We want to add a dual monitor arm to our office range: one product that carries two screens at the back of a desk and gives people their desk space back. The buyers are small offices and people working at home. They usually have a matched pair, up to 27 inch (620 mm wide) and 8 kg each, with the centre of gravity up to 40 mm in front of the back. The mounting holes are VESA 75 or 100. The screens must fit side by side. Users set the height once, with the screen centres anywhere from 200 to 370 mm above the desk. After that they pull a screen closer, swing it or turn it to portrait, and tilt it at least 30 degrees up and down. Swinging should take one hand, 30 N at most. Half as much weight again mustn't leave anything bent.

It has to fit desks 10 to 70 mm thick without drilling, and the last tightening should be by bare hand. Keep it within 120 x 120 mm on the desktop. Most desks stand near a wall, so 25 mm behind the desk edge is all you get. Keep the cables tidy. It lives indoors, should be black, and should weigh under 6 kg so that one person can fit it.

We plan on 40,000 a year. It will sell at about €55, so the factory cost has to stay near €18. We're an ordinary metal and plastics hardware firm: moulding, machining, welding, presswork, tube and wire work, casting and painting in house or close by. Suppliers can do extrusion, forging, laser cutting, sintering, plating, springs, rubber and standard fasteners.

# The design

## What the screens ask of the desk

I design for 8.8 kg a screen, 86 N, a tenth above the brief. Two 620 mm screens side by side need their centres at least 620 mm apart. From this come shoulder pivots 40 mm either side of the centre and links of 170 and 110 mm: 2 x (40 + 170 + 110) = 640 mm.

The mounting face lies 84.5 mm ahead of the last pivot, and the screen's weight another 40 mm ahead. The load cases are:

- One arm straight: 86 N x 0.4045 m = 34.8 N m at the shoulder.
- Both arms straight ahead: 172 N x 0.4045 m = 69.6 N m at the pole. Two large screens can hardly stand there together, so this is an upper bound.
- Tilt: the weight lies 84.5 mm ahead of the tilt axis, so 86 x 0.0845 = 7.3 N m.

## Height once, movement every day

| Choice | Alternative | Why it loses |
|---|---|---|
| Level folding arms on a pole, held by friction | Gas-spring arms | A 170 mm lifting link needs 86 x 0.17 = 14.6 N m of balance, so about 490 N from a spring on a 30 mm lever. That is a spring and a parallelogram per arm, for a height that is set once. |
| Folding arms | A fixed crossbar 640 mm long | Cheaper, but no screen can be pulled closer. |
| One collar for both arms | A collar per arm | Separate heights, but a second casting with its machining. The screens are usually a pair. |
| Two clamp screws | One central screw | At 2 N m one screw gives 1250 N; both arms ahead can ask 1500 N. |
| Pole of 35 x 2 tube | 26 mm solid bar | Similar bending strength, but 1.8 kg against 0.7 kg: it would use up 1.1 kg of the 6 kg for no gain. |

With upright pivots, gravity doesn't drive the arms, so friction only has to stop them drifting. The pole stands over the desktop, because there is no room behind it.

## Gripping the desk edge

An L-shaped bracket, 100 mm wide, lies on the desk with a 2 mm rubber pad under it. A smaller jaw bolts to its leg in one of two pairs of holes, 21 mm apart. The upper pair takes desks up to 59 mm, however thin; the lower pair takes 14 to 80 mm.

The bracket's round front reaches 50 mm ahead of the pole, and the screws stand 4 mm behind it. Tipping over the front edge asks 172 x 0.3545 / (2 x 0.054) = 565 N a screw, or about 750 N if the pad bears 12 mm further in. A screw turned with 2 N m gives 2 / (0.2 x 0.008) = 1250 N.

That force sizes the bracket. Across the leg's free holes 80 mm of strip remains: 2500 N x 41 mm / (80 x 6² / 6) = 214 MPa. On a slippery thread, with a factor of 0.15 in place of 0.2, it is 285 MPa, which the section still bears at S355's 355 MPa, though the hole rims don't, as the table below says. At 5 mm thickness these would be 304 and 405 MPa, the second past yield. The jaw's bend is loaded alike: 2500 x 35.5 / (100 x 5² / 6) = 213 MPa.

## Pole and collar

The pole sees 69.6 N m / 1619 mm³ = 43 MPa. A plug welded into its foot takes three M6 screws from below, whose heads stand 0.6 mm below the bracket, within the pad's thickness.

The collar is a 60 mm high sleeve with two forks. It is slit at the rear and drawn shut by an M8 screw. The nut sits in a hexagonal pocket, so one key does it. At 10 N m the screw pulls 10 / (0.2 x 0.008) = 6.3 kN. The collar travels 336 mm between two stop rings, which puts the screen centres 70 to 406 mm above the desk.

Both rings are the same slit piece, 44 mm across and 12 mm high, clamped to the pole by an M6 screw that takes the pivots' 5 mm key. The lower one stands under the collar and catches it when the pinch screw is slack. At 3 N m its screw pulls 3 / (0.2 x 0.006) = 2500 N; with friction of 0.15 the ring holds at least 2 x 2500 x 0.15 = 750 N, against 196 N for both screens and the arms. The upper one is clamped on once the collar is in place. Without it the collar, with its 35.4 mm bore, could come off over the top.

## Six pivots from one set of parts

Shoulder, elbow and wrist share the same M8 bolt, lock nut, pair of acetal bushes and caps. Each bush's flange is also the friction washer. The bushes' middles lie 19 mm apart, so the worst shoulder puts 34.8 / 0.019 = 1.8 kN on each, about 20 MPa over 8.2 x 11 mm. The collar's pockets and the fork covers keep the nuts from turning, so a 5 mm key from above resets the drag.

## A head that holds a heavy screen

Tilt is held by two fibre rings, 18 x 24 mm, squeezed with 2.2 kN. With friction of 0.22 they hold 2 x 2200 x 0.0105 x 0.22 = 10 N m against 7.3 N m. A rib on the knuckle stops the tilt at 45 degrees each way.

The VESA plate turns between two acetal discs. Both are keyed to the yoke, so turning the screen doesn't undo the central screw. The plate's recess is 8 mm deep; disc, washer and screw head take 7.4 mm, so they clear the monitor's back.

## Pieces at 40,000 a year

| Pieces | Material | Process, and what it asks |
|---|---|---|
| Bracket, forks, yokes | S355 strip, 6 and 3 mm | Progressive die, powder coat; one thickness, inside radii of 0.8 thickness or more |
| Jaw | S355, 5 mm | Blanked, pressed, drilled, tapped; shallow forms |
| VESA plates, pressure discs | S355, 2 and 2.5 mm | Drawn and pierced; sloping walls |
| Clamp screws | C10C wire, 7.14 mm | Rolled thread, bent loop, turned end, zinc |
| Pole, links, bosses | S235 tube | Sawn, coped or turned, welded; stock sections, open seams |
| Pole insert | C10C | Cold-headed, drilled, tapped |
| Collar, knuckles | A380 aluminium | Die-cast; draft and cored walls, machining only at bores and the collar's ear faces |
| Stop rings | 6060 aluminium | Extruded, sawn, drilled, tapped; one constant section, open at the slit |
| Bushes, friction and thrust discs | Acetal | Moulded; even walls |
| Caps, fork covers | ABS | Moulded; crush ribs take up scatter |
| Cable clips | PA6 on links, PA6-GF30 on the pole | Moulded; no side cores |
| Desk pad | EPDM | Cut on a steel-rule die |

The other screws and all nuts, washers, fibre rings and circlips are bought. The M8 x 50 pivot bolts are ordered with a short, 12 mm thread, so that the bushes turn on plain shank.

## Order of assembly

1. Weld bosses and forks to the links and the insert to the pole; coat them before any plastic goes on.
2. Run the clamp screws up through the jaw; add discs and circlips.
3. Press the bushes into links and knuckles and snap in the link clips. Build each head: discs, plate and screw on the yoke, then the yoke on its knuckle, with the fibre rings between.
4. Join the arms to the collar, set the drag and press on the covers and caps.
5. Press the cap into the pole, screw the pole to the bracket, stick on the pad, bolt on the jaw and spring on the pole clips. Clamp on the lower stop ring, slide the collar down to it and clamp the other ring at the top of the pole.

## Against the brief

| Target | Verdict |
|---|---|
| Two 620 mm screens side by side | Met: 640 mm between centres |
| 8 kg each | Met by calculation at 8.8 kg for the main steel sections and the tilt; joint friction to be tested. Not shown for the acetal bushes: their creep under a standing 20 MPa, and how far the screen sinks with it, has yet to be calculated |
| No bending at 1.5 times the weight | Missed to the letter: the main sections stay below yield, but hole rims in the bracket, at about twice the 214 MPa of the leg's section, and small corners of the collar pass it locally. The bracket needs still thicker strip and the collar larger radii at those corners, worked out until these spots stay below yield too; the model doesn't have them yet. Each millimetre of strip adds about 0.15 kg. To be tested |
| VESA 75 and 100 | Met |
| Centres 200 to 370 mm up | Met: 70 to 406 mm |
| Tilt 30 degrees each way, portrait | Met at the joints: 45 degrees; full turn. With the arms straight out sideways a 620 mm screen meets the pole before 30 degrees, and its corners meet the other screen as it turns, so it must first come forward a little. While a 27 inch screen turns, its corners sweep at least 343 mm round its centre, which must stand higher than that over the desk |
| Swing within 30 N | To be tested; at about 6 N m a joint, 6 / 0.40 = 15 N is expected for a straight arm and 6 / 0.235 = 26 N at the elbow alone. Missed with the wrist turned its full 99 degrees, where the elbow asks 6 / 0.153 = 39 N: a lower drag must be worked out before release, with the loaded bushes' own friction in it |
| Desks 10 to 70 mm, no drilling | Met: 0 to 80 mm over both jaw positions |
| Tightened by hand | Met at 2 N m on a loop, on a slippery thread too, save for the hole rims named above; missed for the hardest turn of a hand, which can bend the clamp, as said below. Moving the jaw needs a key |
| 120 x 120 mm on the desk | Met: 100 x 102 mm with screw heads |
| 25 mm behind the edge | Met by the clamp: 18.4 mm at worst, which leaves 6.6 mm for a still thicker bracket and jaw together. Missed by the arms if an inner link is swung back, as its elbow can stand 170 mm behind the pole's axis; near a wall the elbows must be kept forward. The fitting instructions must show this; both arms are drawn so. Fixed stops can't ensure it: the collar can be clamped at any angle, and the outer link must stay free to turn back from a forward elbow, or the screen couldn't stand at the back of the desk. So this miss stays open until the client has said whether an instruction will do |
| Tidy cables | Met: six clips |
| Black, indoor use | Met by the black powder coat and plastics; missed by the clamp screws, discs and circlips under the desk and the lock nuts, which are zinc plated and need a black finish |
| Under 6 kg | Met: specified at 5.1 kg; the pieces come to about 4.8 kg, which leaves 1.2 kg for a still thicker strip and jaw |
| €18 factory cost | Not costed, so not shown: pieces, tools and assembly must be priced before the tools are ordered. Friction instead of springs, shared pivot parts and stock tube and strip serve it |

Trade-offs I accept, save where I ask for a change:

- Both screens share one height.
- The elbow turns 95 degrees each way, so the arms don't fold flat.
- Tilting a full-weight screen up by its edge takes about (10 + 7.3) / 0.18 = 96 N.
- Wear isn't followed by a spring in the upright pivots; they need retightening.
- With the pinch screw slack the user carries whatever hangs on the arms. To lower the collar, the stop ring is first set at the new height; after raising it, the ring follows once the screw is tight. A collar that slips still falls as far as the ring, and a long fall with the screens on could drive the ring down, so the fitting instructions must have the height set before the screens are hung. That hazard is still open: the fall that the ring can stop must be calculated, and the ring made to grip harder if need be.
- A loop forced past about 3.3 N m begins to open the bracket and the jaw for good; on a slippery thread, with a factor of 0.15 in place of 0.2, about 2.5 N m is enough. A hand can pass that, so the strip, and the jaw with it, must be sized for such a thread and the hardest turn a hand can give, measured on this loop. That turn isn't known yet, and the model isn't sized for it. If they outgrow the room behind the desk, the loops must be made smaller. This sizing and the changes I ask for in the table must be in the model before it is released.
- The first full tightening of the pinch screw may set small spots on the collar's ears. I don't accept this: the larger radii asked for in the table must keep these spots below yield at 6.3 kN as well.

design.py (build123d, millimetres) builds the pieces and their assembly, and ends with product, the parts list, where each made piece names the folder of its shop programs. Its other words: bodies: what moves as one, the first standing still; joins: how the copies of a body hold; joints: a tree, each at 0 in the pose drawn; stops: copies that meet at the end of a range; order: each copy with the way it comes from, and how far; show: about six seconds of the product at work; stands: false if it is held, hung or bolted down; mounted: what a wall, door or bench holds; carries: the load of its use; yearly: how many are made in a year; spec: the ratings, loads, sizes and flows of such a product; tolerances: datums, sizes and fits that matter, by piece. Part 1 of 2:

FILE: design.py
"""Dual monitor desk mount: a clamp, a pole, one collar and two folding arms with VESA heads."""
from math import asin, atan2, degrees, hypot, radians, sin, sqrt, tan

from build123d import *


SEAT_DRAFT, DRAFT, CAST_DRAFT, CORE_DRAFT = 0.6, 1, 1.5, 2
CAST_WALL, CAST_R, STOCK = 2.6, 1, 0.4  # die castings: wall, blends, stock for machining
M6, M8, M8_AF, PITCH = 6, 8, 13, 1.25
M6_CLEAR, M8_CLEAR, M8_RUN = 6.6, 8.4, 8.2
WASHER_D, WASHER_T, WIDE_D, WIDE_T = 16, 1.6, 24, 2  # ISO 7089 and ISO 7093 washers
SPRING_D, SPRING_BORE, SPRING_T = 14.8, 8.8, 2  # DIN 127 B spring washer, pressed flat
LOCK_NUT_H, LOCK_NUT_HEX = 8, 6  # DIN 985
LEAD = 0.5  # lead-in of a bore or a pin
FIT = 0.2  # play of a peg or a hexagon in a punched, cast or moulded hole
PRESS = 0.08  # interference of the skirts of caps and bushes, on the diameter
CRUSH_RIBS, CRUSH_R = 8, 0.5  # their ribs, which take up the scatter
CAP_CRUSH, POLE_CAP_CRUSH, NUT_CRUSH = 0.2, 0.3, 0.15  # interference of the ribs, a side
TILT_CAP_CRUSH = 0.25  # the tilt nut reaches only the low end of its cap's ribs

# Desk clamp
BRACKET_T, JAW_T = 6, 5
BRACKET_R, JAW_R = 0.8 * BRACKET_T, JAW_T  # inside radii: the strip bends no tighter
CLAMP_W, CLAMP_CORNER, PAD_T = 100, 7, 2
TOP_Z, LEG_Y, LEG_H = 175, 42, 112  # the bracket's top; front face and height of its leg
LEG_HOLE_D, LEG_HOLE_X, LEG_HOLE_DROPS = 10, 33, (39, 60)  # two jaw positions, for desks to 59 and to 80
SHELF_Z, JAW_H, JAW_REACH = 82, 49, 47
JAW_FACE_Y, JAW_SCREW_Z = LEG_Y - JAW_T, TOP_Z - LEG_HOLE_DROPS[1] - SHELF_Z
JAW_SCREWS = [(x, JAW_SCREW_Z) for x in (-LEG_HOLE_X, LEG_HOLE_X)]
JAW_BOSS_D, JAW_BOSS_H, JAW_BOSS_SLOPE = 13, 2, 25  # the jaw is drawn up round the tapped holes of its two screws
JAW_SCREW_L = 14  # their tips stand 1 proud of that
DART_R, DART_FLANK = 6, 8
BEAD_W, BEAD_H, BEAD_SLOPE = 7, 1, 50
BEAD_CHORD, BEAD_SAG, BEAD_Z = 40, 5, 36
SCREW_X, SCREW_Y, THREAD_Z, TIP_Z = 35, 4, 51, 122
WIRE_D = 7.14  # 9/32 inch wire: the rolling diameter of M8-6g is 7.04 to 7.16
LOOP_R, LOOP_ANGLE, NECK_R, LOOP_GAP = 14.5, 30, 12, 8.2
APEX_Z = WIRE_D / 2 + LOOP_R + LOOP_R / sin(radians(LOOP_ANGLE))
LOOP_LEG, NECK_L = LOOP_R / tan(radians(LOOP_ANGLE)), NECK_R * tan(radians(LOOP_ANGLE / 2))
SPIGOT_D, SPIGOT_L = 5, 4.2  # the disc turns on it, under a circlip
GROOVE_D, GROOVE_W, GROOVE_Z, CIRCLIP_T = 4.8, 0.7, 2.7, 0.6  # DIN 471, 5 x 0.6
DISC_D, DISC_T, DISC_HOLE_D = 37, 2.5, SPIGOT_D + 0.3
DISC_DISH, DISC_FLOOR_D, DISC_MOUTH_D = 2.5, 14, 25

# Pole
POLE_D, POLE_WALL, POLE_L = 35, 2, 440
POLE_BORE, POLE_CLIP_ZS = POLE_D - 2 * POLE_WALL, (115, 260)
INSERT_RIM, INSERT_T = 4, 12  # the tube stands on the insert's rim, which is the pole's foot
INSERT_D = POLE_BORE - 0.6  # enters the tightest tube, and backs the weld
FOOT_PCD, FOOT_SCREWS, POLE_SCREW_L = 18, 3, 16
FOOT_HOLES = PolarLocations(FOOT_PCD / 2, FOOT_SCREWS, start_angle=90).locations
SINK_D, POLE_HEAD_D, POLE_HEAD_H = 11.4, 12, 3.3  # the countersinks leave a land; the DIN 7991 heads stand a little proud, within the pad
POLE_HEAD_Z = TOP_Z - BRACKET_T - POLE_HEAD_H + (SINK_D - M6) / 2
POLE_CAP_LAND, POLE_CAP_WALL, POLE_CAP_SKIRT = 1, 1.8, 16

# Links and pivots
INNER_L, OUTER_L, INNER_CLIP_X, OUTER_CLIP_X = 170, 110, 84, 44
TUBE, TUBE_WALL, TUBE_R = 30, 2, 3
BOSS_WALL, COPE_X = 3, 7.5  # the round tube at a link's end; where the link's side walls meet it
BOSS_BORE = TUBE - 2 * BOSS_WALL
BOSS_TOLERANCE = 0.05  # on its length, each way: the collar's cast ears close but little
FLANGE_D, FLANGE_T, BUSH_L = 28, 1.3, 11  # a bush's flange is the pivot's friction washer
BUSH_LAND, BUSH_CORE_D, BUSH_CORE_PCD = 3, 3.8, 16
COAT_ROOM = 0.2  # at each flange, filled by the powder on the ear and on the end of the boss or knuckle
GAP = TUBE / 2 + FLANGE_T + COAT_ROOM  # from a fork's mid-plane to each ear, as the pivot bolt closes them
STRIP_T, FORK_R, YOKE_R = 3, 2.5, 3  # fork and yoke: thickness, inside radii
FORK_OPEN, YOKE_OPEN = 0.3, 0.6  # degrees that their ears and cheeks are bent short of square, to slip over the washers
FORK_ROOT, PILOT_D = 16.5, 6  # from the pivot to the fork's web; the die's pilot hole in it
FORK_Z = GAP + STRIP_T  # outside of a fork's ear
WELL_D, WELL_Z = 23, 22.4  # well under each cap, and its floor
PIVOT_BOLT_L, PIVOT_THREAD_L, PIVOT_HEAD_H = 50, 12, 5  # the bushes turn on its plain shank
EAR_R, EAR_Z, EDGE_R = 17.5, 26, 1.5
COVER_TAIL, COVER_CORNER, COVER_WALL = 25, 8, 2
COVER_SEAT = 1.5
COVER_FLOOR_Z, COVER_SOCKET_Z = FORK_Z + WASHER_T + 0.1, 25.5  # a cover's socket grips the bolt's head or its nut
CAP_D, CAP_RISE, CAP_LAND = 28, 3, 0.8
CAP_WALL, CAP_SKIRT = 1.2, 3.3
PRY_W, PRY_H = 6, 1.5  # notch under each cap's rim, for a nail or a blade

# Collar
ARM_Z, SLEEVE_D, SLEEVE_H, SHOULDER_X = 500, 45, 60, 40
COLLAR_BORE = POLE_D + 0.4  # slides on the coated pole; drawn so, though the pinch screw closes it
EAR_ROOT_X, EAR_ROOT_T, EAR_SLOPE_X, EAR_TOP = 13, 3, 34, EAR_Z - 0.2
EAR_STOCK, EAR_FLAT_X = 0.6, SHOULDER_X - TUBE / 2  # the ears' inner faces are milled flat from there outward, for the bushes' flanges
TOP_CAP_Z = EAR_Z - 1  # the upper caps are let into the ears
WASHER_Z = FORK_Z + 0.7  # floor of the upper wells; the lower ones have a pocket that holds the nut
PINCH_Y, SLIT = 26, 5
LUG_R, LUG_X, LUG_FOOT = 10.5, 14, 26
LUG_END = PINCH_Y + LUG_R
LUG_FLARE, LUG_BLEND = 11, 5  # the lugs' flanks run into the sleeve at a slant, and into the ears with a radius
LUG_CORE, LUG_CORE_AT = (5.5, 7), (9.5, 20.5, 14.5)  # a pocket above and below the screw evens out each lug's walls: its size, the middle of its floor
HEAD_SEAT_X, HEAD_SEAT_D, NUT_SEAT_X = 11, 14, 11  # pockets for the pinch screw's head and its nut
STOP_X, STOP_T = 23.5, 4  # ribs that end the rearward swing
RING_D, RING_H, RING_SLIT = 44, 12, 3  # stop rings, clamped to the pole under and above the collar
RING_LUG_X, RING_SCREW_L = 10, 20

# Head
NOSE_X, NOSE_R, NOSE_Y, NOSE_WEB = 40, 12.5, 10, 3
FIBRE_D, FIBRE_BORE, FIBRE_T = 24, 18, 1.5  # friction rings of the tilt, in the sizes of DIN 7603
FIBRE_SEAT_H, NOSE_CORE_D, NOSE_BEARING = 1, 15, 8  # each sits on a spigot of the cored nose
TILT, RIB_T, RIB_Y, RIB_END = 45, 4, 14, 13.2  # a rib on the knuckle stops the tilt each way
CHEEK_R, NOTCH_R, CHEEK_Y = 17, 12, NOSE_Y + FIBRE_T + STRIP_T  # as the tilt bolt closes them
WEB_X = 32  # from the tilt axis to the front of the yoke
TILT_BOLT_L = 40  # set to 2.2 kN: 10 N m on the two fibre rings
TILT_CAP_H, TILT_DOME_D, TILT_DOME_RISE = 11.5, 29, 2.5
TILT_CAP_WALL, SOCKET_Z = 1.5, 2
VESA, VESA_HOLE_D = (100, 75), 5  # VESA MIS-D 100 and 75, for M4
VESA_HOLES = [(x * side / 2, y * side / 2) for side in VESA for x in (-1, 1) for y in (-1, 1)]
PLATE_T, PLATE_R, TIP_R, WAIST = 2, 2, 7.5, 83
RECESS_W, RECESS_SLOPE, RECESS_CORNER = 54, 30, 3
RECESS_DEPTH = 8  # keeps the screw's head below the monitor's back
JIG_HOLE_D, JIG_HOLES = 3, [(-24, -3), (24, -3)]
FRICTION_D, FRICTION_T = 34, 1
THRUST_T = 2.5  # the disc behind the plate, which bridges the narrow yoke
HUB_D, HUB_H = 17, PLATE_T - 0.3  # the plate turns on that disc's hub
DOWEL_HOLE_D, DOWEL_L, DOWELS = 4.2, 2.5, [(0, -11.5), (0, 11.5)]  # two pegs key it to the yoke
DRIVE_AF, DRIVE_L = 12, 4  # a hexagon keys the front disc to it
PLATE_SCREW_L = 25  # set to 1.5 kN: 6 N m on the two acetal discs
PLATE_HOLE_D, FLOOR_X = HUB_D + 0.5, WEB_X + THRUST_T + PLATE_T

# Cable clips
CLIP_T, LINK_CLIP, POLE_CLIP = 1.6, (19, 18, 7), (30, 20, 18)  # loops: span, depth, length of the lip
LINK_CLIP_W, POLE_CLIP_W = 12, 10
BAND_WRAP, BAND_GRIP = 210, 0.8  # a pole's clip springs round the back of the pole and slides on it: degrees; how much smaller its radius is moulded
CLIP_FOOT = 23, 16  # of a link's clip: across and along the link
PEG_HOLE_D, PEG_W, PEG_H, STEM_T, WING_T = 8, 3, 10, 1.6, 1.2
PEG_EDGE = sqrt(PEG_HOLE_D**2 - PEG_W**2) / 2  # where a peg's wings meet the rim of its hole
BARB, WING_SET = 0.7, 0.15  # the barbs' backs slope at 45 degrees and bear on the rim: they draw the clip tight
LINK_PEGS = -5.5, 5.5  # two pegs keep a link's clip from turning

POSES = ((180, 22, 68, 7), (0, -12, 10, -88))  # both elbows forward, as near a wall

UP = (Align.CENTER, Align.CENTER, Align.MIN)
DOWN = (Align.CENTER, Align.CENTER, Align.MAX)
FLIP = Rot(X=180)
BOTH = (Location(), FLIP)


def hexagon(across_flats):
    """Its flats face along x."""
    return RegularPolygon(across_flats / 2, 6, major_radius=False, rotation=30)


def strip(points, thickness, radius):
    """Section of a bent strip, to the left of its inner face."""
    with BuildSketch() as section:
        with BuildLine():
            FilletPolyline(points, radius=radius)
            offset(amount=thickness, side=Side.LEFT)
        make_face()
    return section.sketch


def d_outline(back):
    with BuildSketch() as outline:
        Circle(CLAMP_W / 2)
        split(bisect_by=Plane.XZ)
        Rectangle(CLAMP_W, back, align=(Align.CENTER, Align.MIN))
    return outline.sketch


def make_bracket():
    with BuildPart() as bracket:
        with BuildSketch(Plane.YZ):
            add(strip([(-CLAMP_W / 2, -BRACKET_T), (LEG_Y, -BRACKET_T), (LEG_Y, -LEG_H)], BRACKET_T, BRACKET_R))
        extrude(amount=CLAMP_W / 2, both=True)
        extrude(d_outline(LEG_Y + BRACKET_T), amount=LEG_H, dir=(0, 0, -1), mode=Mode.INTERSECT)
        fillet(edges().filter_by(Axis.Y).group_by(Axis.Z)[0], CLAMP_CORNER)
        with Locations(Plane.XZ), Locations([(x, -z) for x in (-LEG_HOLE_X, LEG_HOLE_X) for z in LEG_HOLE_DROPS]):
            Hole(LEG_HOLE_D / 2)
        with Locations(Pos(Z=-BRACKET_T) * Rot(Y=180)), Locations(FOOT_HOLES):
            CounterSinkHole(M6_CLEAR / 2, SINK_D / 2, counter_sink_angle=90)
    return bracket.part


def make_pad():
    with BuildPart() as pad:
        with BuildSketch() as outline:
            add(d_outline(LEG_Y - BRACKET_R))
            fillet(outline.vertices().group_by(Axis.Y)[-1], PAD_T)
        extrude(amount=PAD_T)
        Hole(POLE_D / 2)  # takes the heads of the pole's screws
    return pad.part


def jaw_form(depth, size=CLAMP_W):
    """The room inside the jaw's angle, up to a depth into its sheet."""
    with BuildPart() as form:
        with Locations((0, depth, -depth)):
            Box(2 * size, size, size, align=(Align.CENTER, Align.MAX, Align.MIN))
        fillet(edges().filter_by(Axis.X).group_by(Axis.Z)[0].sort_by(Axis.Y)[-1], JAW_R + depth)
        with BuildSketch(Plane.XY.rotated((-45, 0, 0))):  # darts across the bend
            with Locations((-LEG_HOLE_X, 0), (LEG_HOLE_X, 0)):
                Polygon((0, 0), (DART_FLANK, DART_FLANK), (-DART_FLANK, DART_FLANK), align=None)
            offset(amount=DART_R - depth)
        extrude(amount=size / 4, both=True, mode=Mode.SUBTRACT)
        with BuildSketch(Plane.XZ.offset(-depth)):  # stiffening bead
            with BuildLine(mode=Mode.PRIVATE):
                arc = SagittaArc((-BEAD_CHORD / 2, BEAD_Z), (BEAD_CHORD / 2, BEAD_Z), -BEAD_SAG)
            SlotArc(arc, BEAD_W - 2 * depth * tan(radians(45 - BEAD_SLOPE / 2)))
        extrude(amount=BEAD_H, taper=BEAD_SLOPE, mode=Mode.SUBTRACT)
        with BuildSketch(Plane.XZ.offset(-depth)), Locations(JAW_SCREWS):  # bosses
            Circle(JAW_BOSS_D / 2 - depth * tan(radians(45 - JAW_BOSS_SLOPE / 2)))
        extrude(amount=JAW_BOSS_H, taper=JAW_BOSS_SLOPE, mode=Mode.SUBTRACT)
    return form.part


def make_jaw():
    with BuildPart() as jaw:
        with Locations((0, -JAW_REACH, JAW_H)):
            Box(CLAMP_W, JAW_REACH + JAW_T, JAW_H + JAW_T, align=(Align.CENTER, Align.MIN, Align.MAX))
        add(jaw_form(JAW_T), mode=Mode.INTERSECT)
        add(jaw_form(0), mode=Mode.SUBTRACT)
        fillet(edges().filter_by(Axis.Y).group_by(Axis.Z)[-1] + edges().filter_by(Axis.Z).group_by(Axis.Y)[0], CLAMP_CORNER)
        with Locations([(x, SCREW_Y - JAW_FACE_Y) for x in (-SCREW_X, SCREW_X)]):
            Hole(M8 / 2)  # tapped through the sheet: four pitches
        with Locations(Plane.XZ), Locations(JAW_SCREWS):
            Hole(M8 / 2)
    return jaw.part


def make_clamp_screw():
    apex = Vector(0, 0, APEX_Z)
    out, back = (Vector(0, 0, -1).rotate(Axis.Y, a) for a in (-LOOP_ANGLE, LOOP_ANGLE))
    with BuildPart() as screw:
        with BuildLine() as wire:
            Line((0, 0, THREAD_Z), (0, 0, APEX_Z + NECK_L))
            TangentArc((0, 0, APEX_Z + NECK_L), apex + out * NECK_L, tangent=(0, 0, -1))
            Line(apex + out * NECK_L, apex + out * LOOP_LEG)
            ThreePointArc(apex + out * LOOP_LEG, (0, 0, WIRE_D / 2), apex + back * LOOP_LEG)
            Line(apex + back * LOOP_LEG, apex + back * LOOP_GAP)
        with BuildSketch(Plane.XY.offset(THREAD_Z)):
            Circle(WIRE_D / 2)
        sweep(path=wire.wire())
        with Locations((0, 0, TIP_Z)):
            Cylinder(M8 / 2, TIP_Z - THREAD_Z, align=DOWN)
            Cylinder(SPIGOT_D / 2, SPIGOT_L, align=UP)
        with BuildSketch(Plane.XY.offset(TIP_Z + GROOVE_Z)):
            Circle(M8 / 2)
            Circle(GROOVE_D / 2, mode=Mode.SUBTRACT)
        extrude(amount=GROOVE_W, mode=Mode.SUBTRACT)
    return screw.part


def disc_section(inner, outer):
    """Half the section of the pressure disc, between two radii."""
    return strip([(inner, 0), (DISC_FLOOR_D / 2, 0), (DISC_MOUTH_D / 2, DISC_DISH), (outer, DISC_DISH)], DISC_T, 3 * DISC_T)


def make_pressure_disc():
    with BuildPart() as disc:
        with BuildSketch(Plane.XZ):
            add(disc_section(DISC_HOLE_D / 2, DISC_D / 2))
        revolve()
    return disc.part


def make_pole():
    with BuildPart() as pole:
        with Locations((0, 0, POLE_L)):
            Cylinder(POLE_D / 2, POLE_L - INSERT_RIM, align=DOWN)
            Hole(POLE_BORE / 2)
    return pole.part


def make_pole_insert():
    with BuildPart() as insert:
        Cylinder(INSERT_D / 2, INSERT_T, align=UP)
        chamfer(edges().group_by(Axis.Z)[-1], 2 * LEAD)
        Cylinder(POLE_D / 2, INSERT_RIM, align=UP)
        with Locations(FOOT_HOLES):
            Hole(M6 / 2)
    return insert.part


def crush_ribs(bore, length, crush):  # below z = 0; they lean inward, as a lead-in
    with BuildPart() as ribs:
        with BuildSketch(mode=Mode.PRIVATE) as sections, PolarLocations(bore / 2 + crush - CRUSH_R, CRUSH_RIBS):
            Circle(CRUSH_R)
        for rib in sections.faces():
            extrude(rib, amount=length - 0.5, dir=-rib.center().normalized() * crush - (0, 0, length))
    return ribs.part


def nut_socket(length, wall, flare, crush):  # a hexagonal sleeve above z = 0, which grips by its taper and by a rib on each flat
    with BuildPart() as socket:
        with BuildSketch():
            hexagon(M8_AF + 2 * wall)
        extrude(amount=length, taper=flare)
        with BuildSketch():
            hexagon(M8_AF)
        extrude(amount=length, taper=SEAT_DRAFT, mode=Mode.SUBTRACT)
        with Locations((0, 0, 0.5)), PolarLocations(M8_AF / 2 - crush + CRUSH_R, 6):
            Cone(CRUSH_R - 0.1, CRUSH_R + 0.05, length - 0.5, align=UP)
    return socket.part


def domed_plug(diameter, rise, land, wall, bore, length, draft, crush):
    """A shallow dome on a skirt whose crush ribs press into a bore; z = 0 is the bore's mouth."""
    r, skirt, taper = diameter / 2, (bore + PRESS) / 2, length * tan(radians(draft))
    ball = (r**2 + rise**2) / (2 * rise)
    inside = skirt - taper - 0.75 * wall
    under = land + rise - ball + sqrt((ball - wall) ** 2 - (inside - taper) ** 2)
    with BuildPart() as plug:
        with BuildSketch(Plane.XZ) as section:
            with BuildLine():
                Polyline((r, land), (r, 0), (skirt, 0), (skirt - taper, -length), (inside, -length), (inside - taper, under))
                RadiusArc((0, land + rise - wall), (inside - taper, under), ball - wall)
                RadiusArc((0, land + rise), (r, land), ball)
                Line((0, land + rise - wall), (0, land + rise))
            make_face()
            fillet(section.vertices().sort_by_distance((inside - taper, under))[0], wall / 3)
        revolve()
        add(crush_ribs(bore, length, crush))
    return plug.part


def make_pole_cap():
    return domed_plug(POLE_D - 0.5, CAP_RISE, POLE_CAP_LAND, POLE_CAP_WALL, POLE_BORE, POLE_CAP_SKIRT, SEAT_DRAFT, POLE_CAP_CRUSH)


def make_joint_cap():
    return domed_plug(CAP_D, CAP_RISE, CAP_LAND, CAP_WALL, WELL_D, CAP_SKIRT, CORE_DRAFT, CAP_CRUSH)


def well(top, floor):  # room for a pivot bolt's head or nut
    with BuildPart() as room:
        with BuildSketch(Plane.XY.offset(top)):
            Circle(WELL_D / 2)
        extrude(amount=floor - top, taper=CORE_DRAFT)
        fillet(edges().group_by(Axis.Z)[0], 0.8)
    return room.part


def cored_bore(diameter, length):  # two drafted cores that meet in the middle and leave stock
    mouth = diameter / 2 - 0.75 * STOCK
    with BuildPart() as cores:
        with Locations(BOTH):
            Cone(mouth - length / 2 * tan(radians(CAST_DRAFT)), mouth, length / 2, align=UP)
        with Locations([end * Pos(Z=length / 2) for end in BOTH]):
            Cone(diameter / 2 + LEAD - 2, diameter / 2 + LEAD, 2, align=DOWN)
    return cores.part


def lug_outline():  # both pinch lugs from above
    with BuildSketch() as outline:
        Trapezoid(2 * (LUG_X + LUG_END * tan(radians(LUG_FLARE))), LUG_END, 90 - LUG_FLARE, align=(Align.CENTER, Align.MIN))
    return outline.sketch

def collar_ear(seat, floor):
    """Its cap lies at the height of the seat, over a well."""
    far, inner = SHOULDER_X + 2 * EAR_R, GAP - EAR_STOCK
    with BuildPart() as ear:
        with BuildSketch(Plane.XZ):
            Polygon((EAR_ROOT_X, inner), (far, inner), (far, EAR_TOP), (EAR_SLOPE_X, EAR_TOP), (EAR_ROOT_X, GAP + EAR_ROOT_T), align=None)
        extrude(amount=EAR_R + LUG_BLEND, both=True, taper=DRAFT)
        with BuildSketch():
            SlotCenterToCenter(2 * SHOULDER_X, 2 * EAR_R)
            add(lug_outline())
            fillet(vertices().filter_by(lambda v: 0 < v.Y < PINCH_Y and abs(v.X) < SLEEVE_D / 2), LUG_BLEND)
        extrude(amount=SLEEVE_H, mode=Mode.INTERSECT)
        upper = edges().filter_by(Axis.Z, reverse=True).filter_by_position(Axis.Z, WASHER_Z, EAR_Z)
        fillet(upper.filter_by(lambda e: abs(e.center().Y) > 0.6 * EAR_R), EDGE_R)
        with Locations((SHOULDER_X, 0, seat)):
            Cylinder(CAP_D / 2, seat - GAP - 2, align=DOWN)
            Cone(CAP_D / 2 + 0.6, CAP_D / 2 + 0.8, 2, align=UP, mode=Mode.SUBTRACT)
        with BuildSketch(Plane.XZ), Locations((SHOULDER_X, seat - PRY_H)):  # pry notch, at the rear
            Rectangle(PRY_W, 3 * PRY_H, align=(Align.CENTER, Align.MIN))
        extrude(amount=-2 * EAR_R, taper=-DRAFT, mode=Mode.SUBTRACT)
        with Locations((SHOULDER_X, 0)):
            add(well(seat, floor), mode=Mode.SUBTRACT)
            Hole(M8_CLEAR / 2)
    return ear.part


def slit():
    with BuildPart() as gap:
        with BuildSketch(), Locations((0, POLE_BORE / 2)):
            Trapezoid(SLIT, PINCH_Y, 90 + CAST_DRAFT, align=(Align.CENTER, Align.MIN))
        extrude(amount=SLEEVE_H, both=True)
    return gap.part

def pinch_pockets():  # for the pinch screw, its head and its nut, along z
    with BuildPart() as pockets:
        with BuildSketch():
            Circle(M8_CLEAR / 2)
        extrude(amount=LUG_X, both=True, taper=-CORE_DRAFT)
        with BuildSketch(Plane.XY.offset(HEAD_SEAT_X)):
            Circle(HEAD_SEAT_D / 2)
        extrude(amount=LUG_X, taper=-CORE_DRAFT)
        with BuildSketch(Plane.XY.offset(-NUT_SEAT_X)):
            RegularPolygon((M8_AF + FIT) / 2, 6, major_radius=False)
        extrude(amount=-LUG_X, taper=-CORE_DRAFT)
    return pockets.part


def pinch_lugs():  # a wedge behind the sleeve
    with BuildPart() as lugs:
        with BuildSketch(Plane.YZ):
            with Locations((PINCH_Y, 0)):
                Circle(LUG_R)
            Rectangle(POLE_D, 2 * LUG_FOOT)
            Rectangle(POLE_D / 4, SLEEVE_H - 4 * CAST_R)  # gives the feet their draft
            make_hull()
        extrude(amount=POLE_D, both=True)
        extrude(lug_outline(), amount=SLEEVE_H, both=True, mode=Mode.INTERSECT)
    return lugs.part


def lug_cores():
    x, y, z = LUG_CORE_AT
    with BuildPart() as cores:
        with BuildSketch(Plane.XZ.offset(-y)), GridLocations(2 * x, 2 * z, 2, 2):
            RectangleRounded(*LUG_CORE, 2 * CAST_R)
        extrude(amount=y - LUG_END, taper=-2 * CAST_DRAFT)
        fillet(edges().group_by(Axis.Y)[0], 1.5 * CAST_R)
    return cores.part


def collar_casting():
    with BuildPart() as casting:
        Cylinder(SLEEVE_D / 2, SLEEVE_H)
        fillet(edges().group_by(Axis.Z)[0] + edges().group_by(Axis.Z)[-1], CAST_R)
        for ear in collar_ear(TOP_CAP_Z, WASHER_Z), collar_ear(EAR_Z, WELL_Z).mirror(Plane.XY):
            add([ear, ear.mirror(Plane.YZ)])
        with BuildSketch(Plane.XY.offset(-FORK_Z)), GridLocations(2 * SHOULDER_X, 0, 2, 1):  # pockets for the nuts
            hexagon(M8_AF + FIT)
        extrude(amount=FORK_Z - WELL_Z, taper=-CORE_DRAFT, mode=Mode.SUBTRACT)
        on_sleeve = edges().filter_by(lambda e: all(abs(hypot((e @ t).X, (e @ t).Y) - SLEEVE_D / 2) < 0.01 for t in (0, 0.5, 1)))
        fillet(on_sleeve.filter_by(lambda e: TUBE / 2 < abs(e.center().Z) < EAR_Z and abs(e.center().X) > EAR_ROOT_X), CAST_R)
        add(pinch_lugs())
        add(lug_cores(), mode=Mode.SUBTRACT)
        with BuildSketch(Plane.XZ):
            Rectangle(2 * STOP_X, STOP_T)
        extrude(amount=-EAR_R, taper=DRAFT)
        with Locations(Pos(Y=PINCH_Y) * Rot(Y=90)):
            add(pinch_pockets(), mode=Mode.SUBTRACT)
        add(cored_bore(COLLAR_BORE, SLEEVE_H), mode=Mode.SUBTRACT)
        add(slit(), mode=Mode.SUBTRACT)
    return casting.part


def make_collar():
    with BuildPart() as collar:
        add(collar_casting())
        Hole(COLLAR_BORE / 2)
        with PolarLocations(EAR_FLAT_X, 2):
            Box(SHOULDER_X, SLEEVE_D, 2 * GAP, align=(Align.MIN, Align.CENTER, Align.CENTER), mode=Mode.SUBTRACT)
    return collar.part


def make_stop_ring():  # a slice of an extruded section
    with BuildPart() as ring:
        with BuildSketch():
            Circle(RING_D / 2)
            Rectangle(2 * RING_LUG_X, PINCH_Y + RING_H / 2, align=(Align.CENTER, Align.MIN))
            Circle(COLLAR_BORE / 2, mode=Mode.SUBTRACT)
            Rectangle(RING_SLIT, 2 * PINCH_Y, align=(Align.CENTER, Align.MIN), mode=Mode.SUBTRACT)
        extrude(amount=RING_H)
        with Locations(Pos(0, PINCH_Y, RING_H / 2) * Rot(Y=90)):
            Hole(M6 / 2)  # tapped beyond the slit
            Cylinder(M6_CLEAR / 2, 2 * RING_LUG_X, align=UP, mode=Mode.SUBTRACT)
    return ring.part


def link_end(length):
    return length - FORK_ROOT - STRIP_T


def link(length, clip_x):
    with BuildPart() as tube:
        with BuildSketch(Plane.YZ.offset(COPE_X)):
            RectangleRounded(TUBE, TUBE, TUBE_R)
            offset(amount=-TUBE_WALL, mode=Mode.SUBTRACT)
        extrude(amount=link_end(length) - COPE_X)
        Hole(TUBE / 2)
        with Locations([(clip_x, y) for y in LINK_PEGS]):
            Cylinder(PEG_HOLE_D / 2, TUBE, align=DOWN, mode=Mode.SUBTRACT)
    return tube.part


def make_inner_link():
    return link(INNER_L, INNER_CLIP_X)


def make_outer_link():
    return link(OUTER_L, OUTER_CLIP_X)


def make_boss():
    with BuildPart() as boss:
        Cylinder(TUBE / 2, TUBE)
        Hole(BOSS_BORE / 2)
    return boss.part


def make_bush():  # a cored plug under a flange, pressed into a boss or a knuckle
    bore, seat, taper = M8_RUN / 2, (BOSS_BORE + PRESS) / 2, BUSH_L * tan(radians(SEAT_DRAFT))
    with BuildPart() as bush:
        with BuildSketch(Plane.XZ):
            Polygon((bore, FLANGE_T), (bore + taper, -BUSH_L), (seat - LEAD, -BUSH_L), (seat, -BUSH_LAND), (seat, 0), (FLANGE_D / 2, 0), (FLANGE_D / 2, FLANGE_T), align=None)
        revolve()
        with BuildSketch(Plane.XY.offset(-BUSH_L)), PolarLocations(BUSH_CORE_PCD / 2, CRUSH_RIBS, start_angle=180 / CRUSH_RIBS):
            Circle(BUSH_CORE_D / 2)
        extrude(amount=BUSH_L, taper=SEAT_DRAFT, mode=Mode.SUBTRACT)
        fillet(edges(Select.LAST).group_by(Axis.Z)[-1], BUSH_CORE_D / 4)
        add(crush_ribs(BOSS_BORE, BUSH_L - 2 * LEAD, CAP_CRUSH))
    return bush.part


def make_fork():
    with BuildPart() as fork:
        with BuildSketch(Plane.XZ):
            add(strip([(TUBE / 2, -GAP), (-FORK_ROOT, -GAP), (-FORK_ROOT, GAP), (TUBE / 2, GAP)], STRIP_T, FORK_R))
        extrude(amount=TUBE / 2, both=True)
        with BuildSketch():
            with Locations((-TUBE / 2, 0)):
                SlotCenterToCenter(TUBE, TUBE)
            Circle(M8_CLEAR / 2, mode=Mode.SUBTRACT)
        extrude(amount=TUBE, both=True, mode=Mode.INTERSECT)
        with Locations(Plane.YZ):
            Hole(PILOT_D / 2)
    return fork.part


def make_cover():
    rim, roof = GAP, EAR_Z - COVER_WALL
    with BuildPart() as cover:
        with BuildSketch(Plane.XY.offset(rim)) as outline:
            Rectangle(COVER_TAIL, 2 * EAR_R, align=(Align.MAX, Align.CENTER))
            fillet(outline.vertices().group_by(Axis.X)[0], COVER_CORNER)
            Circle(EAR_R)
        extrude(amount=EAR_Z - rim, taper=DRAFT)
        fillet(edges().group_by(Axis.Z)[-1], EDGE_R)
        with BuildSketch(Plane.XY.offset(rim)):
            add(outline.sketch_local)
            offset(amount=-COVER_WALL)
        extrude(amount=roof - rim, taper=DRAFT, mode=Mode.SUBTRACT)
        with Locations((0, 0, EAR_Z)):
            Cylinder(CAP_D / 2, COVER_SEAT, align=UP)
        with BuildSketch(Plane.XY.offset(FORK_Z)):  # the well stands on the fork's ear
            Circle(WELL_D / 2 + 0.6 * COVER_WALL)
        extrude(amount=EAR_Z - FORK_Z, taper=-CORE_DRAFT)
        fillet(edges().filter_by_position(Axis.Z, roof - 0.01, roof + 0.01), COVER_WALL / 4)
        add(well(EAR_Z + COVER_SEAT, WELL_Z), mode=Mode.SUBTRACT)
        with BuildSketch(Plane.XY.offset(FORK_Z)):  # room for the washer
            Circle(WELL_D / 2 - 0.5)
        extrude(amount=COVER_FLOOR_Z - FORK_Z, taper=CORE_DRAFT, mode=Mode.SUBTRACT)
        with BuildSketch():
            hexagon(M8_AF)
        extrude(amount=WELL_Z, mode=Mode.SUBTRACT)
        with Locations((0, 0, COVER_FLOOR_Z)):
            add(nut_socket(COVER_SOCKET_Z - COVER_FLOOR_Z, CAP_WALL, DRAFT, NUT_CRUSH))
        with Locations((-CAP_D / 2, 0, EAR_Z + COVER_SEAT)):
            Box(CAP_D, PRY_W, PRY_H, align=DOWN, mode=Mode.SUBTRACT)
    return cover.part


def knuckle_casting():
    with BuildPart() as casting:
        with BuildSketch(Plane.XZ):
            Rectangle(NOSE_X, 2 * NOSE_R, align=(Align.MIN, Align.CENTER))
            with Locations((NOSE_X, 0)):
                Circle(NOSE_R)
        extrude(amount=NOSE_Y, taper=CAST_DRAFT)
        with BuildSketch(Plane.XZ):  # rib that stops the tilt
            Rectangle(NOSE_X - RIB_END, RIB_T + 2 * (NOSE_Y + FIBRE_T) * tan(radians(CAST_DRAFT)), align=(Align.MIN, Align.CENTER))
        extrude(amount=RIB_Y, taper=CAST_DRAFT)
        with BuildSketch(Plane.XZ.offset(NOSE_Y)):  # pockets that even out the walls
            Rectangle(NOSE_X, 2 * (NOSE_R - CAST_WALL), align=(Align.MIN, Align.CENTER))
            Rectangle(2 * NOSE_X, RIB_T + 1, mode=Mode.SUBTRACT)
            Circle(TUBE / 2 + 1, mode=Mode.SUBTRACT)
            with Locations((NOSE_X, 0)):
                Circle(NOSE_R, mode=Mode.SUBTRACT)
            fillet(vertices(), 1.5)
        extrude(amount=NOSE_WEB / 2 - NOSE_Y, taper=2 * CAST_DRAFT, mode=Mode.SUBTRACT)
        fillet(edges(Select.LAST).group_by(Axis.Y)[-1], 0.6 * CAST_R)
        with BuildSketch(Plane.XZ), Locations((NOSE_X, 0)):  # spigot for the fibre ring
            Circle((FIBRE_BORE - FIT) / 2)
        extrude(amount=NOSE_Y + FIBRE_SEAT_H)
        with BuildSketch(Plane.XZ.offset(NOSE_Y + FIBRE_SEAT_H)), Locations((NOSE_X, 0)):
            Circle(NOSE_CORE_D / 2)
        extrude(amount=NOSE_BEARING / 2 - NOSE_Y - FIBRE_SEAT_H, taper=2 * CAST_DRAFT, mode=Mode.SUBTRACT)
        fillet(edges(Select.LAST).group_by(Axis.Y)[-1], 0.8 * CAST_R)
        mirror(about=Plane.XZ)
        Cylinder(TUBE / 2, TUBE)
        add(cored_bore(BOSS_BORE, TUBE), mode=Mode.SUBTRACT)
        with Locations(Pos(X=NOSE_X) * Rot(X=90)):
            add(cored_bore(M8_CLEAR, NOSE_BEARING), mode=Mode.SUBTRACT)
    return casting.part


def make_knuckle():
    with BuildPart() as knuckle:
        add(knuckle_casting())
        Hole(BOSS_BORE / 2)
        with Locations(Plane.XZ), Locations((NOSE_X, 0)):
            Hole(M8_CLEAR / 2)
    return knuckle.part


def cheek_outline(length):
    """A cheek of the yoke about its tilt hole; the notch takes the knuckle's rib."""
    with BuildSketch() as cheek:
        Circle(CHEEK_R)
        Rectangle(length, 2 * CHEEK_R, align=(Align.MIN, Align.CENTER))
        apex, run = RIB_T / 2 / sin(radians(TILT)), 2 * CHEEK_R
        Polygon((apex, 0), (apex - run, run * tan(radians(TILT))), (apex - run, -run * tan(radians(TILT))), align=None, mode=Mode.SUBTRACT)
        Circle(NOTCH_R)
        fillet([v for v in cheek.vertices() if v.X < -1 and abs(v.Y) > 1], 1)
    return cheek.sketch


def make_yoke():
    x, y = WEB_X - STRIP_T, CHEEK_Y - STRIP_T
    with BuildPart() as yoke:
        with BuildSketch():
            add(strip([(-CHEEK_R, y), (x, y), (x, -y), (-CHEEK_R, -y)], STRIP_T, YOKE_R))
        extrude(amount=CHEEK_R, both=True)
        with BuildSketch(Plane.XZ):
            add(cheek_outline(WEB_X))
        extrude(amount=CHEEK_Y, both=True, mode=Mode.INTERSECT)
        with Locations(Plane.XZ):
            Hole(M8_CLEAR / 2)
        with Locations(Plane.YZ):
            Hole(M8_CLEAR / 2)
            with Locations(DOWELS):
                Hole(DOWEL_HOLE_D / 2)
    return yoke.part


def make_tilt_cap():
    r, dome, wall, top = CHEEK_R, TILT_DOME_D / 2, TILT_CAP_WALL, TILT_CAP_H + TILT_DOME_RISE
    taper = TILT_CAP_H * tan(radians(DRAFT))
    with BuildPart() as cap:
        with BuildSketch(Plane.XZ) as section:
            with BuildLine():
                Polyline((dome, TILT_CAP_H), (r - taper, TILT_CAP_H), (r, 0), (r - wall, 0), (r - wall - taper, TILT_CAP_H - wall), (dome, TILT_CAP_H - wall))
                TangentArc((0, top - wall), (dome, TILT_CAP_H - wall), tangent=(1, 0))
                TangentArc((0, top), (dome, TILT_CAP_H), tangent=(1, 0))
                Line((0, top - wall), (0, top))
            make_face()
            fillet(section.vertices().sort_by_distance((r, TILT_CAP_H))[0], 1)
            fillet(section.vertices().sort_by_distance((r - wall, TILT_CAP_H - wall))[0], wall / 3)
        revolve()
        with Locations((0, 0, SOCKET_Z)):
            add(nut_socket(top - wall - SOCKET_Z, 0.6 * wall, -SEAT_DRAFT, TILT_CAP_CRUSH))
    return cap.part


def plate_form(depth, size=2 * VESA[0]):
    """The room in front of the VESA plate, up to a depth into its sheet; z = 0 is the recess's floor."""
    grow = depth * tan(radians(45 - RECESS_SLOPE / 2))
    with BuildPart() as form:
        with BuildSketch(Plane.XY.offset(-depth)):
            RectangleRounded(RECESS_W + 2 * grow, RECESS_W + 2 * grow, RECESS_CORNER + grow)
        extrude(amount=RECESS_DEPTH, taper=-RECESS_SLOPE)
        fillet(edges().group_by(Axis.Z)[0], PLATE_R + depth)
        with Locations((0, 0, RECESS_DEPTH - depth)):
            Box(size, size, size / 10, align=UP)
        fillet(faces().filter_by(Axis.Z).sort_by(Axis.Z)[1].inner_wires()[0].edges(), PLATE_R + PLATE_T - depth)
    return form.part


def plate_outline():
    corner, dip = VESA[0] / 2, (VESA[0] - WAIST) / 2
    radius = (corner**2 + dip**2 - TIP_R**2) / (2 * (dip + TIP_R))
    with BuildSketch() as outline:
        with BuildLine():
            centre, tip = Vector(0, WAIST / 2 + radius), Vector(corner, corner)
            a = tip + (centre - tip).normalized() * TIP_R
            for turn in range(0, 360, 90):
                ThreePointArc([Vector(p).rotate(Axis.Z, turn) for p in ((-a.X, a.Y), (0, WAIST / 2), a)])
                ThreePointArc([Vector(p).rotate(Axis.Z, turn) for p in (a, tip + tip.normalized() * TIP_R, (a.Y, a.X))])
        make_face()
    return outline.sketch


def make_vesa_plate():
    with BuildPart() as plate:
        extrude(plate_outline(), amount=RECESS_DEPTH, both=True)
        add(plate_form(PLATE_T), mode=Mode.INTERSECT)
        add(plate_form(0), mode=Mode.SUBTRACT)
        Hole(PLATE_HOLE_D / 2)
        with Locations(VESA_HOLES):
            Hole(VESA_HOLE_D / 2)
        with Locations(JIG_HOLES):
            Hole(JIG_HOLE_D / 2)
    return plate.part


def make_friction_disc():
    with BuildPart() as disc:
        Cylinder(FRICTION_D / 2, FRICTION_T, align=UP)
        with BuildSketch():
            hexagon(DRIVE_AF - FIT / 2)
        extrude(amount=-DRIVE_L)
        Hole(M8_RUN / 2)
    return disc.part


def make_thrust_disc():
    with BuildPart() as disc:
        Cylinder(FRICTION_D / 2, THRUST_T, align=DOWN)
        Cylinder(HUB_D / 2, HUB_H, align=UP)
        with Locations((0, 0, -THRUST_T)), Locations(DOWELS):
            Cylinder((DOWEL_HOLE_D - FIT) / 2, DOWEL_L, align=DOWN)
        with BuildSketch():
            hexagon(DRIVE_AF)
        extrude(amount=THRUST_T, both=True, mode=Mode.SUBTRACT)
    return disc.part


def clip_loop(span, depth, lip, *root):
    """A cable loop below z = 0, from the points of its root round to a lip at -y."""
    y = span / 2
    with BuildSketch() as loop:
        with BuildLine():
            FilletPolyline(*root, (y, -depth), (2.5 - y, -depth), (2.5 - y, lip - depth), (-1 - y, lip + 1 - depth), radius=(1.5,) * (len(root) - 1) + (7, 5, 1.5))
            offset(amount=CLIP_T / 2)
        make_face()
    return loop.sketch


def clip_peg():  # an arrowhead above z = 0 that catches behind the link's wall
    root, stem, catch, tail = CLIP_T / 2, STEM_T / 2, PEG_EDGE + BARB, PEG_EDGE - 0.4
    ramp = TUBE_WALL - PEG_EDGE - WING_SET  # a point of the barb's back lies this much higher than it lies out
    with BuildPart() as peg:
        with BuildSketch(Plane.YZ):
            Polygon((0, -root), (stem, -root), (stem, PEG_H - 1.5), (1.8, PEG_H - 1.5), (catch - WING_T, catch + ramp), (tail - WING_T / 2, tail + ramp),
                    (tail, tail + ramp), (catch, catch + ramp), (1.6 + WING_T, PEG_H), (0, PEG_H), align=None)
            mirror(about=Plane.YZ)
        extrude(amount=PEG_W / 2, both=True)
        with Locations((0, 0, -root)):
            Box(PEG_HOLE_D - 2 * FIT, STEM_T, root + TUBE_WALL, align=UP)  # centres it in its hole
    return peg.part


def make_link_clip():
    (across, along), (span, depth, _), top = CLIP_FOOT, LINK_CLIP, -CLIP_T / 2
    with BuildPart() as clip:
        with BuildSketch(Plane.YZ):
            add(clip_loop(*LINK_CLIP, (3 - span / 2, 11 - depth), (-span / 2, top), (span / 2, top)))
        extrude(amount=LINK_CLIP_W / 2, both=True, taper=DRAFT)
        with BuildSketch(Plane.YZ):
            Rectangle(across, CLIP_T + 0.2, align=(Align.CENTER, Align.MAX))
        extrude(amount=along / 2, both=True, taper=SEAT_DRAFT)
        with Locations([(0, y) for y in LINK_PEGS]):
            add(clip_peg())
    return clip.part


def make_pole_clip():
    """The pole's axis runs along x, through z = POLE_D / 2."""
    side, centre = POLE_CLIP[0] / 2, POLE_D / 2 - BAND_GRIP
    band = centre + CLIP_T / 2
    with BuildPart() as clip:
        with BuildSketch(Plane.YZ):
            with BuildLine(mode=Mode.PRIVATE):
                arc = CenterArc((0, centre), band, -90 - BAND_WRAP / 2, BAND_WRAP)
            SlotArc(arc, CLIP_T)
            add(clip_loop(*POLE_CLIP, (side, centre - sqrt(band**2 - side**2) - 0.2)))
        extrude(amount=POLE_CLIP_W / 2, both=True, taper=DRAFT)
    return clip.part


def socket_screw(d, length, head_d, head_h, side_h, top_d, key):
    with BuildPart() as screw:
        with BuildSketch(Plane.XZ):
            with BuildLine():
                Polyline((top_d / 2, head_h), (0, head_h), (0, 0), (head_d / 2, 0), (head_d / 2, side_h))
                RadiusArc((top_d / 2, head_h), (head_d / 2, side_h), d)
            make_face()
        revolve()
        Cylinder(d / 2, length, align=DOWN)
        chamfer(edges().group_by(Axis.Z)[0], PITCH / 2)
        with BuildSketch(Plane.XY.offset(head_h)):
            RegularPolygon(key / 2, 6, major_radius=False)
        extrude(amount=-0.55 * head_h, mode=Mode.SUBTRACT)
    return screw.part


def make_button_screw(length):
    return socket_screw(M8, length, head_d=14, head_h=4.4, side_h=0.7, top_d=6, key=5)  # ISO 7380


def make_pivot_bolt():
    return socket_screw(M8, PIVOT_BOLT_L, head_d=13, head_h=PIVOT_HEAD_H, side_h=4.4, top_d=11.8, key=5)  # DIN 7984


def make_cap_screw(length):
    return socket_screw(M8, length, head_d=13, head_h=8, side_h=7.2, top_d=11.6, key=6)  # ISO 4762


def make_ring_screw():
    return socket_screw(M6, RING_SCREW_L, head_d=10, head_h=6, side_h=5.4, top_d=8.8, key=5)  # ISO 4762

def make_pole_screw():  # DIN 7991
    with BuildPart() as screw:
        with Locations((0, 0, -POLE_HEAD_H)):
            Cone(M6 / 2, M6 / 2 + POLE_HEAD_H, POLE_HEAD_H, align=UP)
        Cylinder(POLE_HEAD_D / 2, POLE_SCREW_L, align=DOWN, mode=Mode.INTERSECT)
        Cylinder(M6 / 2, POLE_SCREW_L, align=DOWN)
        with BuildSketch():
            hexagon(4)
        extrude(amount=-2.5, mode=Mode.SUBTRACT)
    return screw.part


def make_nut(height):  # ISO 4032
    with BuildPart() as nut:
        with BuildSketch():
            hexagon(M8_AF)
        extrude(amount=height)
        Hole(M8 / 2)
    return nut.part


def make_lock_nut():  # DIN 985
    with BuildPart() as nut:
        add(make_nut(LOCK_NUT_HEX))
        with Locations((0, 0, LOCK_NUT_HEX)):
            Cone(6.1, 5.2, LOCK_NUT_H - LOCK_NUT_HEX, align=UP)  # holds the nylon ring
        Hole(M8 / 2)
    return nut.part


def make_washer(diameter, bore, thickness):
    with BuildPart() as washer:
        Cylinder(diameter / 2, thickness, align=UP)
        Hole(bore / 2)
    return washer.part


def make_spring_washer():  # DIN 127 B, pressed flat
    with BuildPart() as washer:
        add(make_washer(SPRING_D, SPRING_BORE, SPRING_T))
        with Locations(Pos(SPRING_D / 2, 0, SPRING_T / 2) * Rot(X=30)):
            Box(SPRING_D / 2, 0.5, 4 * SPRING_T, mode=Mode.SUBTRACT)
    return washer.part


def make_circlip():  # DIN 471, as it sits in its groove
    r = GROOVE_D / 2
    with BuildPart() as ring:
        with BuildSketch():
            with Locations((0, 0.2)):
                Circle(r + 0.9)
            Rectangle(4.2, r + 2.2, align=(Align.CENTER, Align.MAX))
            Circle(r, mode=Mode.SUBTRACT)
            Rectangle(0.8, 2 * r, align=(Align.CENTER, Align.MAX), mode=Mode.SUBTRACT)
            with Locations((-1.25, -3.7), (1.25, -3.7)):
                Circle(0.5, mode=Mode.SUBTRACT)
        extrude(amount=CIRCLIP_T)
    return ring.part


# Frames along each arm, left then right: what holds each pivot, and what turns on it
COLLAR = Pos(Z=ARM_Z)
HOLDERS, TURNERS = [], []
for side, *angles in POSES:
    frame = COLLAR * Rot(Z=side)
    for length, angle in zip((SHOULDER_X, INNER_L, OUTER_L), angles):
        HOLDERS.append(frame * Pos(X=length))
        frame = HOLDERS[-1] * Rot(Z=angle)
        TURNERS.append(frame)
INNERS, OUTERS, KNUCKLES = TURNERS[0::3], TURNERS[1::3], TURNERS[2::3]
FORKS = [f for n, f in enumerate(HOLDERS) if n % 3]
WASHERS = [f * Pos(Z=FORK_Z if n % 3 else WASHER_Z) for n, f in enumerate(HOLDERS)]

CAPS = [f * end * Pos(Z=EAR_Z + COVER_SEAT if n % 3 else seat) for n, f in enumerate(HOLDERS) for end, seat in zip(BOTH, (TOP_CAP_Z, EAR_Z))]
YOKES = [f * Pos(X=NOSE_X) * way_up for f, way_up in zip(KNUCKLES, BOTH)]  # nut and cap face the pole, the bolt's socket faces outward
TILT_AXES = [f * Rot(X=-90) for f in YOKES]
PLATES = [f * Plane.YZ.offset(NOSE_X + FLOOR_X).location for f in KNUCKLES]
SCREWS = [Pos(x, SCREW_Y) for x in (-SCREW_X, SCREW_X)]
POLE_CLIPS = [Pos(0, POLE_D / 2, TOP_Z + z) * Rot(X=90) * Rot(Z=-90) for z in POLE_CLIP_ZS]
PINCH = COLLAR * Pos(Y=PINCH_Y) * Rot(Y=90)
RINGS = [Pos(Z=z) for z in (ARM_Z - SLEEVE_H / 2 - RING_H, TOP_Z + POLE_L - RING_H)]  # under the collar, and at the top of the pole
RING_SCREW = Pos(RING_LUG_X, PINCH_Y, RING_H / 2) * Rot(Y=90)

if __name__ == "__main__":
    clamp_screw, pressure_disc, circlip, pole_screw = make_clamp_screw(), make_pressure_disc(), make_circlip(), make_pole_screw()
    inner_link, outer_link, boss, fork, bush, cover = make_inner_link(), make_outer_link(), make_boss(), make_fork(), make_bush(), make_cover()
    pivot_bolt, lock_nut, spring_washer, joint_cap = make_pivot_bolt(), make_lock_nut(), make_spring_washer(), make_joint_cap()
    knuckle, yoke, tilt_cap, link_clip, pole_clip = make_knuckle(), make_yoke(), make_tilt_cap(), make_link_clip(), make_pole_clip()
    plate, friction_disc, thrust_disc = make_vesa_plate(), make_friction_disc(), make_thrust_disc()
    stop_ring, ring_screw = make_stop_ring(), make_ring_screw()
    jaw_screw, tilt_bolt, plate_screw = map(make_button_screw, (JAW_SCREW_L, TILT_BOLT_L, PLATE_SCREW_L))
    washer, wide_washer, fibre_ring = make_washer(WASHER_D, M8_CLEAR, WASHER_T), make_washer(WIDE_D, M8_CLEAR, WIDE_T), make_washer(FIBRE_D, FIBRE_BORE, FIBRE_T)
    on_cheek, behind_web, on_spring = FLIP * Pos(Z=CHEEK_Y), Pos(Z=WEB_X - STRIP_T - FLOOR_X) * FLIP, Pos(Z=SPRING_T)
    assembly = Compound(children=[
        Pos(Z=TOP_Z) * make_bracket(),  # Bracket-1
        Pos(Z=TOP_Z - BRACKET_T - PAD_T) * make_pad(),  # Desk pad-1
        Pos(0, JAW_FACE_Y, SHELF_Z) * make_jaw(),  # Jaw-1
        *[Pos(x, LEG_Y + BRACKET_T, SHELF_Z + JAW_SCREW_Z) * Rot(X=-90) * jaw_screw for x in (-LEG_HOLE_X, LEG_HOLE_X)],  # Jaw screw
        *[f * clamp_screw for f in SCREWS],  # Clamp screw
        *[f * Pos(Z=TIP_Z) * pressure_disc for f in SCREWS],  # Pressure disc
        *[f * Pos(Z=TIP_Z + GROOVE_Z) * circlip for f in SCREWS],  # Circlip
        Pos(Z=TOP_Z) * make_pole(),  # Pole-1
        Pos(Z=TOP_Z) * make_pole_insert(),  # Pole insert-1
        *[Pos(Z=POLE_HEAD_Z) * f * FLIP * pole_screw for f in FOOT_HOLES],  # Pole screw
        Pos(Z=TOP_Z + POLE_L) * make_pole_cap(),  # Pole cap-1
        *[f * pole_clip for f in POLE_CLIPS],  # Pole clip
        COLLAR * make_collar(),  # Collar-1
        PINCH * Pos(Z=HEAD_SEAT_X) * make_cap_screw(30),  # Pinch screw-1
        PINCH * FLIP * Pos(Z=NUT_SEAT_X) * Rot(Z=30) * make_nut(6.8),  # Pinch nut-1
        *[f * stop_ring for f in RINGS],  # Stop ring
        *[f * RING_SCREW * ring_screw for f in RINGS],  # Ring screw
        *[f * inner_link for f in INNERS],  # Inner link
        *[f * outer_link for f in OUTERS],  # Outer link
        *[f * boss for n, f in enumerate(TURNERS) if n % 3 < 2],  # Boss
        *[f * fork for f in FORKS],  # Fork
        *[f * end * cover for f in FORKS for end in BOTH],  # Fork cover
        *[f * end * Pos(Z=TUBE / 2) * bush for f in TURNERS for end in BOTH],  # Bush
        *[f * washer for f in WASHERS],  # Pivot washer
        *[f * Pos(Z=WASHER_T) * pivot_bolt for f in WASHERS],  # Pivot bolt
        *[f * FLIP * Pos(Z=FORK_Z) * lock_nut for f in HOLDERS],  # Pivot nut
        *[f * joint_cap for f in CAPS],  # Joint cap
        *[f * Pos(x, 0, -TUBE / 2) * Rot(Z=pose[0]) * link_clip for pose, *links in zip(POSES, INNERS, OUTERS) for f, x in zip(links, (INNER_CLIP_X, OUTER_CLIP_X))],  # Link clip
        *[f * knuckle for f in KNUCKLES],  # Knuckle
        *[f * yoke for f in YOKES],  # Yoke
        *[f * end * Pos(Z=NOSE_Y) * fibre_ring for f in TILT_AXES for end in BOTH],  # Tilt washer
        *[f * on_cheek * spring_washer for f in TILT_AXES],  # Tilt spring
        *[f * on_cheek * on_spring * tilt_bolt for f in TILT_AXES],  # Tilt bolt
        *[f * Pos(Z=CHEEK_Y) * lock_nut for f in TILT_AXES],  # Tilt nut
        *[f * Pos(Z=CHEEK_Y) * tilt_cap for f in TILT_AXES],  # Tilt cap
        *[f * plate for f in PLATES],  # VESA plate
        *[f * friction_disc for f in PLATES],  # Friction disc
        *[f * Pos(Z=-PLATE_T) * thrust_disc for f in PLATES],  # Thrust disc
        *[f * Pos(Z=FRICTION_T) * wide_washer for f in PLATES],  # Plate washer
        *[f * Pos(Z=FRICTION_T + WIDE_T) * plate_screw for f in PLATES],  # Plate screw
        *[f * behind_web * spring_washer for f in PLATES],  # Plate spring
        *[f * behind_web * on_spring * lock_nut for f in PLATES],  # Plate nut
    ])

BLACK, PLASTIC = "#1c1c1e paint", "#18181a plastic"
S235, C10C, POM = "mild steel S235", "cold-heading steel C10C", "acetal (POM)"
S355 = "structural steel S355"  # as cold-forming strip S355MC to EN 10149-2
MADE = {
    "Bracket": (S355, BLACK), "Jaw": (S355, BLACK),
    "Desk pad": ("rubber EPDM", "black rubber"), "Clamp screw": (C10C, "zinc steel"), "Pressure disc": (S355, "zinc steel"),
    "Pole": (S235, BLACK), "Pole insert": (C10C, BLACK), "Pole cap": ("ABS", PLASTIC), "Pole clip": ("PA6-GF30", PLASTIC),
    "Collar": ("aluminium A380", BLACK), "Stop ring": ("aluminium 6060", BLACK),
    "Inner link": (S235, BLACK), "Outer link": (S235, BLACK), "Boss": (S235, BLACK), "Fork": (S355, BLACK),
    "Bush": (POM, PLASTIC), "Fork cover": ("ABS", PLASTIC), "Joint cap": ("ABS", PLASTIC),
    "Link clip": ("PA6", PLASTIC), "Knuckle": ("aluminium A380", BLACK), "Yoke": (S355, BLACK), "Tilt cap": ("ABS", PLASTIC),
    "VESA plate": (S355, BLACK), "Friction disc": (POM, PLASTIC), "Thrust disc": (POM, PLASTIC),
}
DARK = "blackened steel"
LOCK_NUT = "nylon-insert lock nut M8, DIN 985", "steel, class 8", "zinc steel", 5.1
SPRING_WASHER = "spring lock washer M8, DIN 127 B, 8.1 x 14.8 x 2", "spring steel", DARK, 1.6
pieces = {name: {"folder": name.lower().replace(" ", "_"), "material": m, "finish": f} for name, (m, f) in MADE.items()}
pieces |= {name: {"bought": size, "finish": DARK} for name, size in {
    "Jaw screw": f"ISO7380 M8x{JAW_SCREW_L}", "Pinch screw": "ISO4762 M8x30", "Pinch nut": "ISO4032 M8", "Pivot washer": "ISO7089 M8",
    "Ring screw": f"ISO4762 M6x{RING_SCREW_L}",
    "Tilt bolt": f"ISO7380 M8x{TILT_BOLT_L}", "Plate screw": f"ISO7380 M8x{PLATE_SCREW_L}"}.items()}
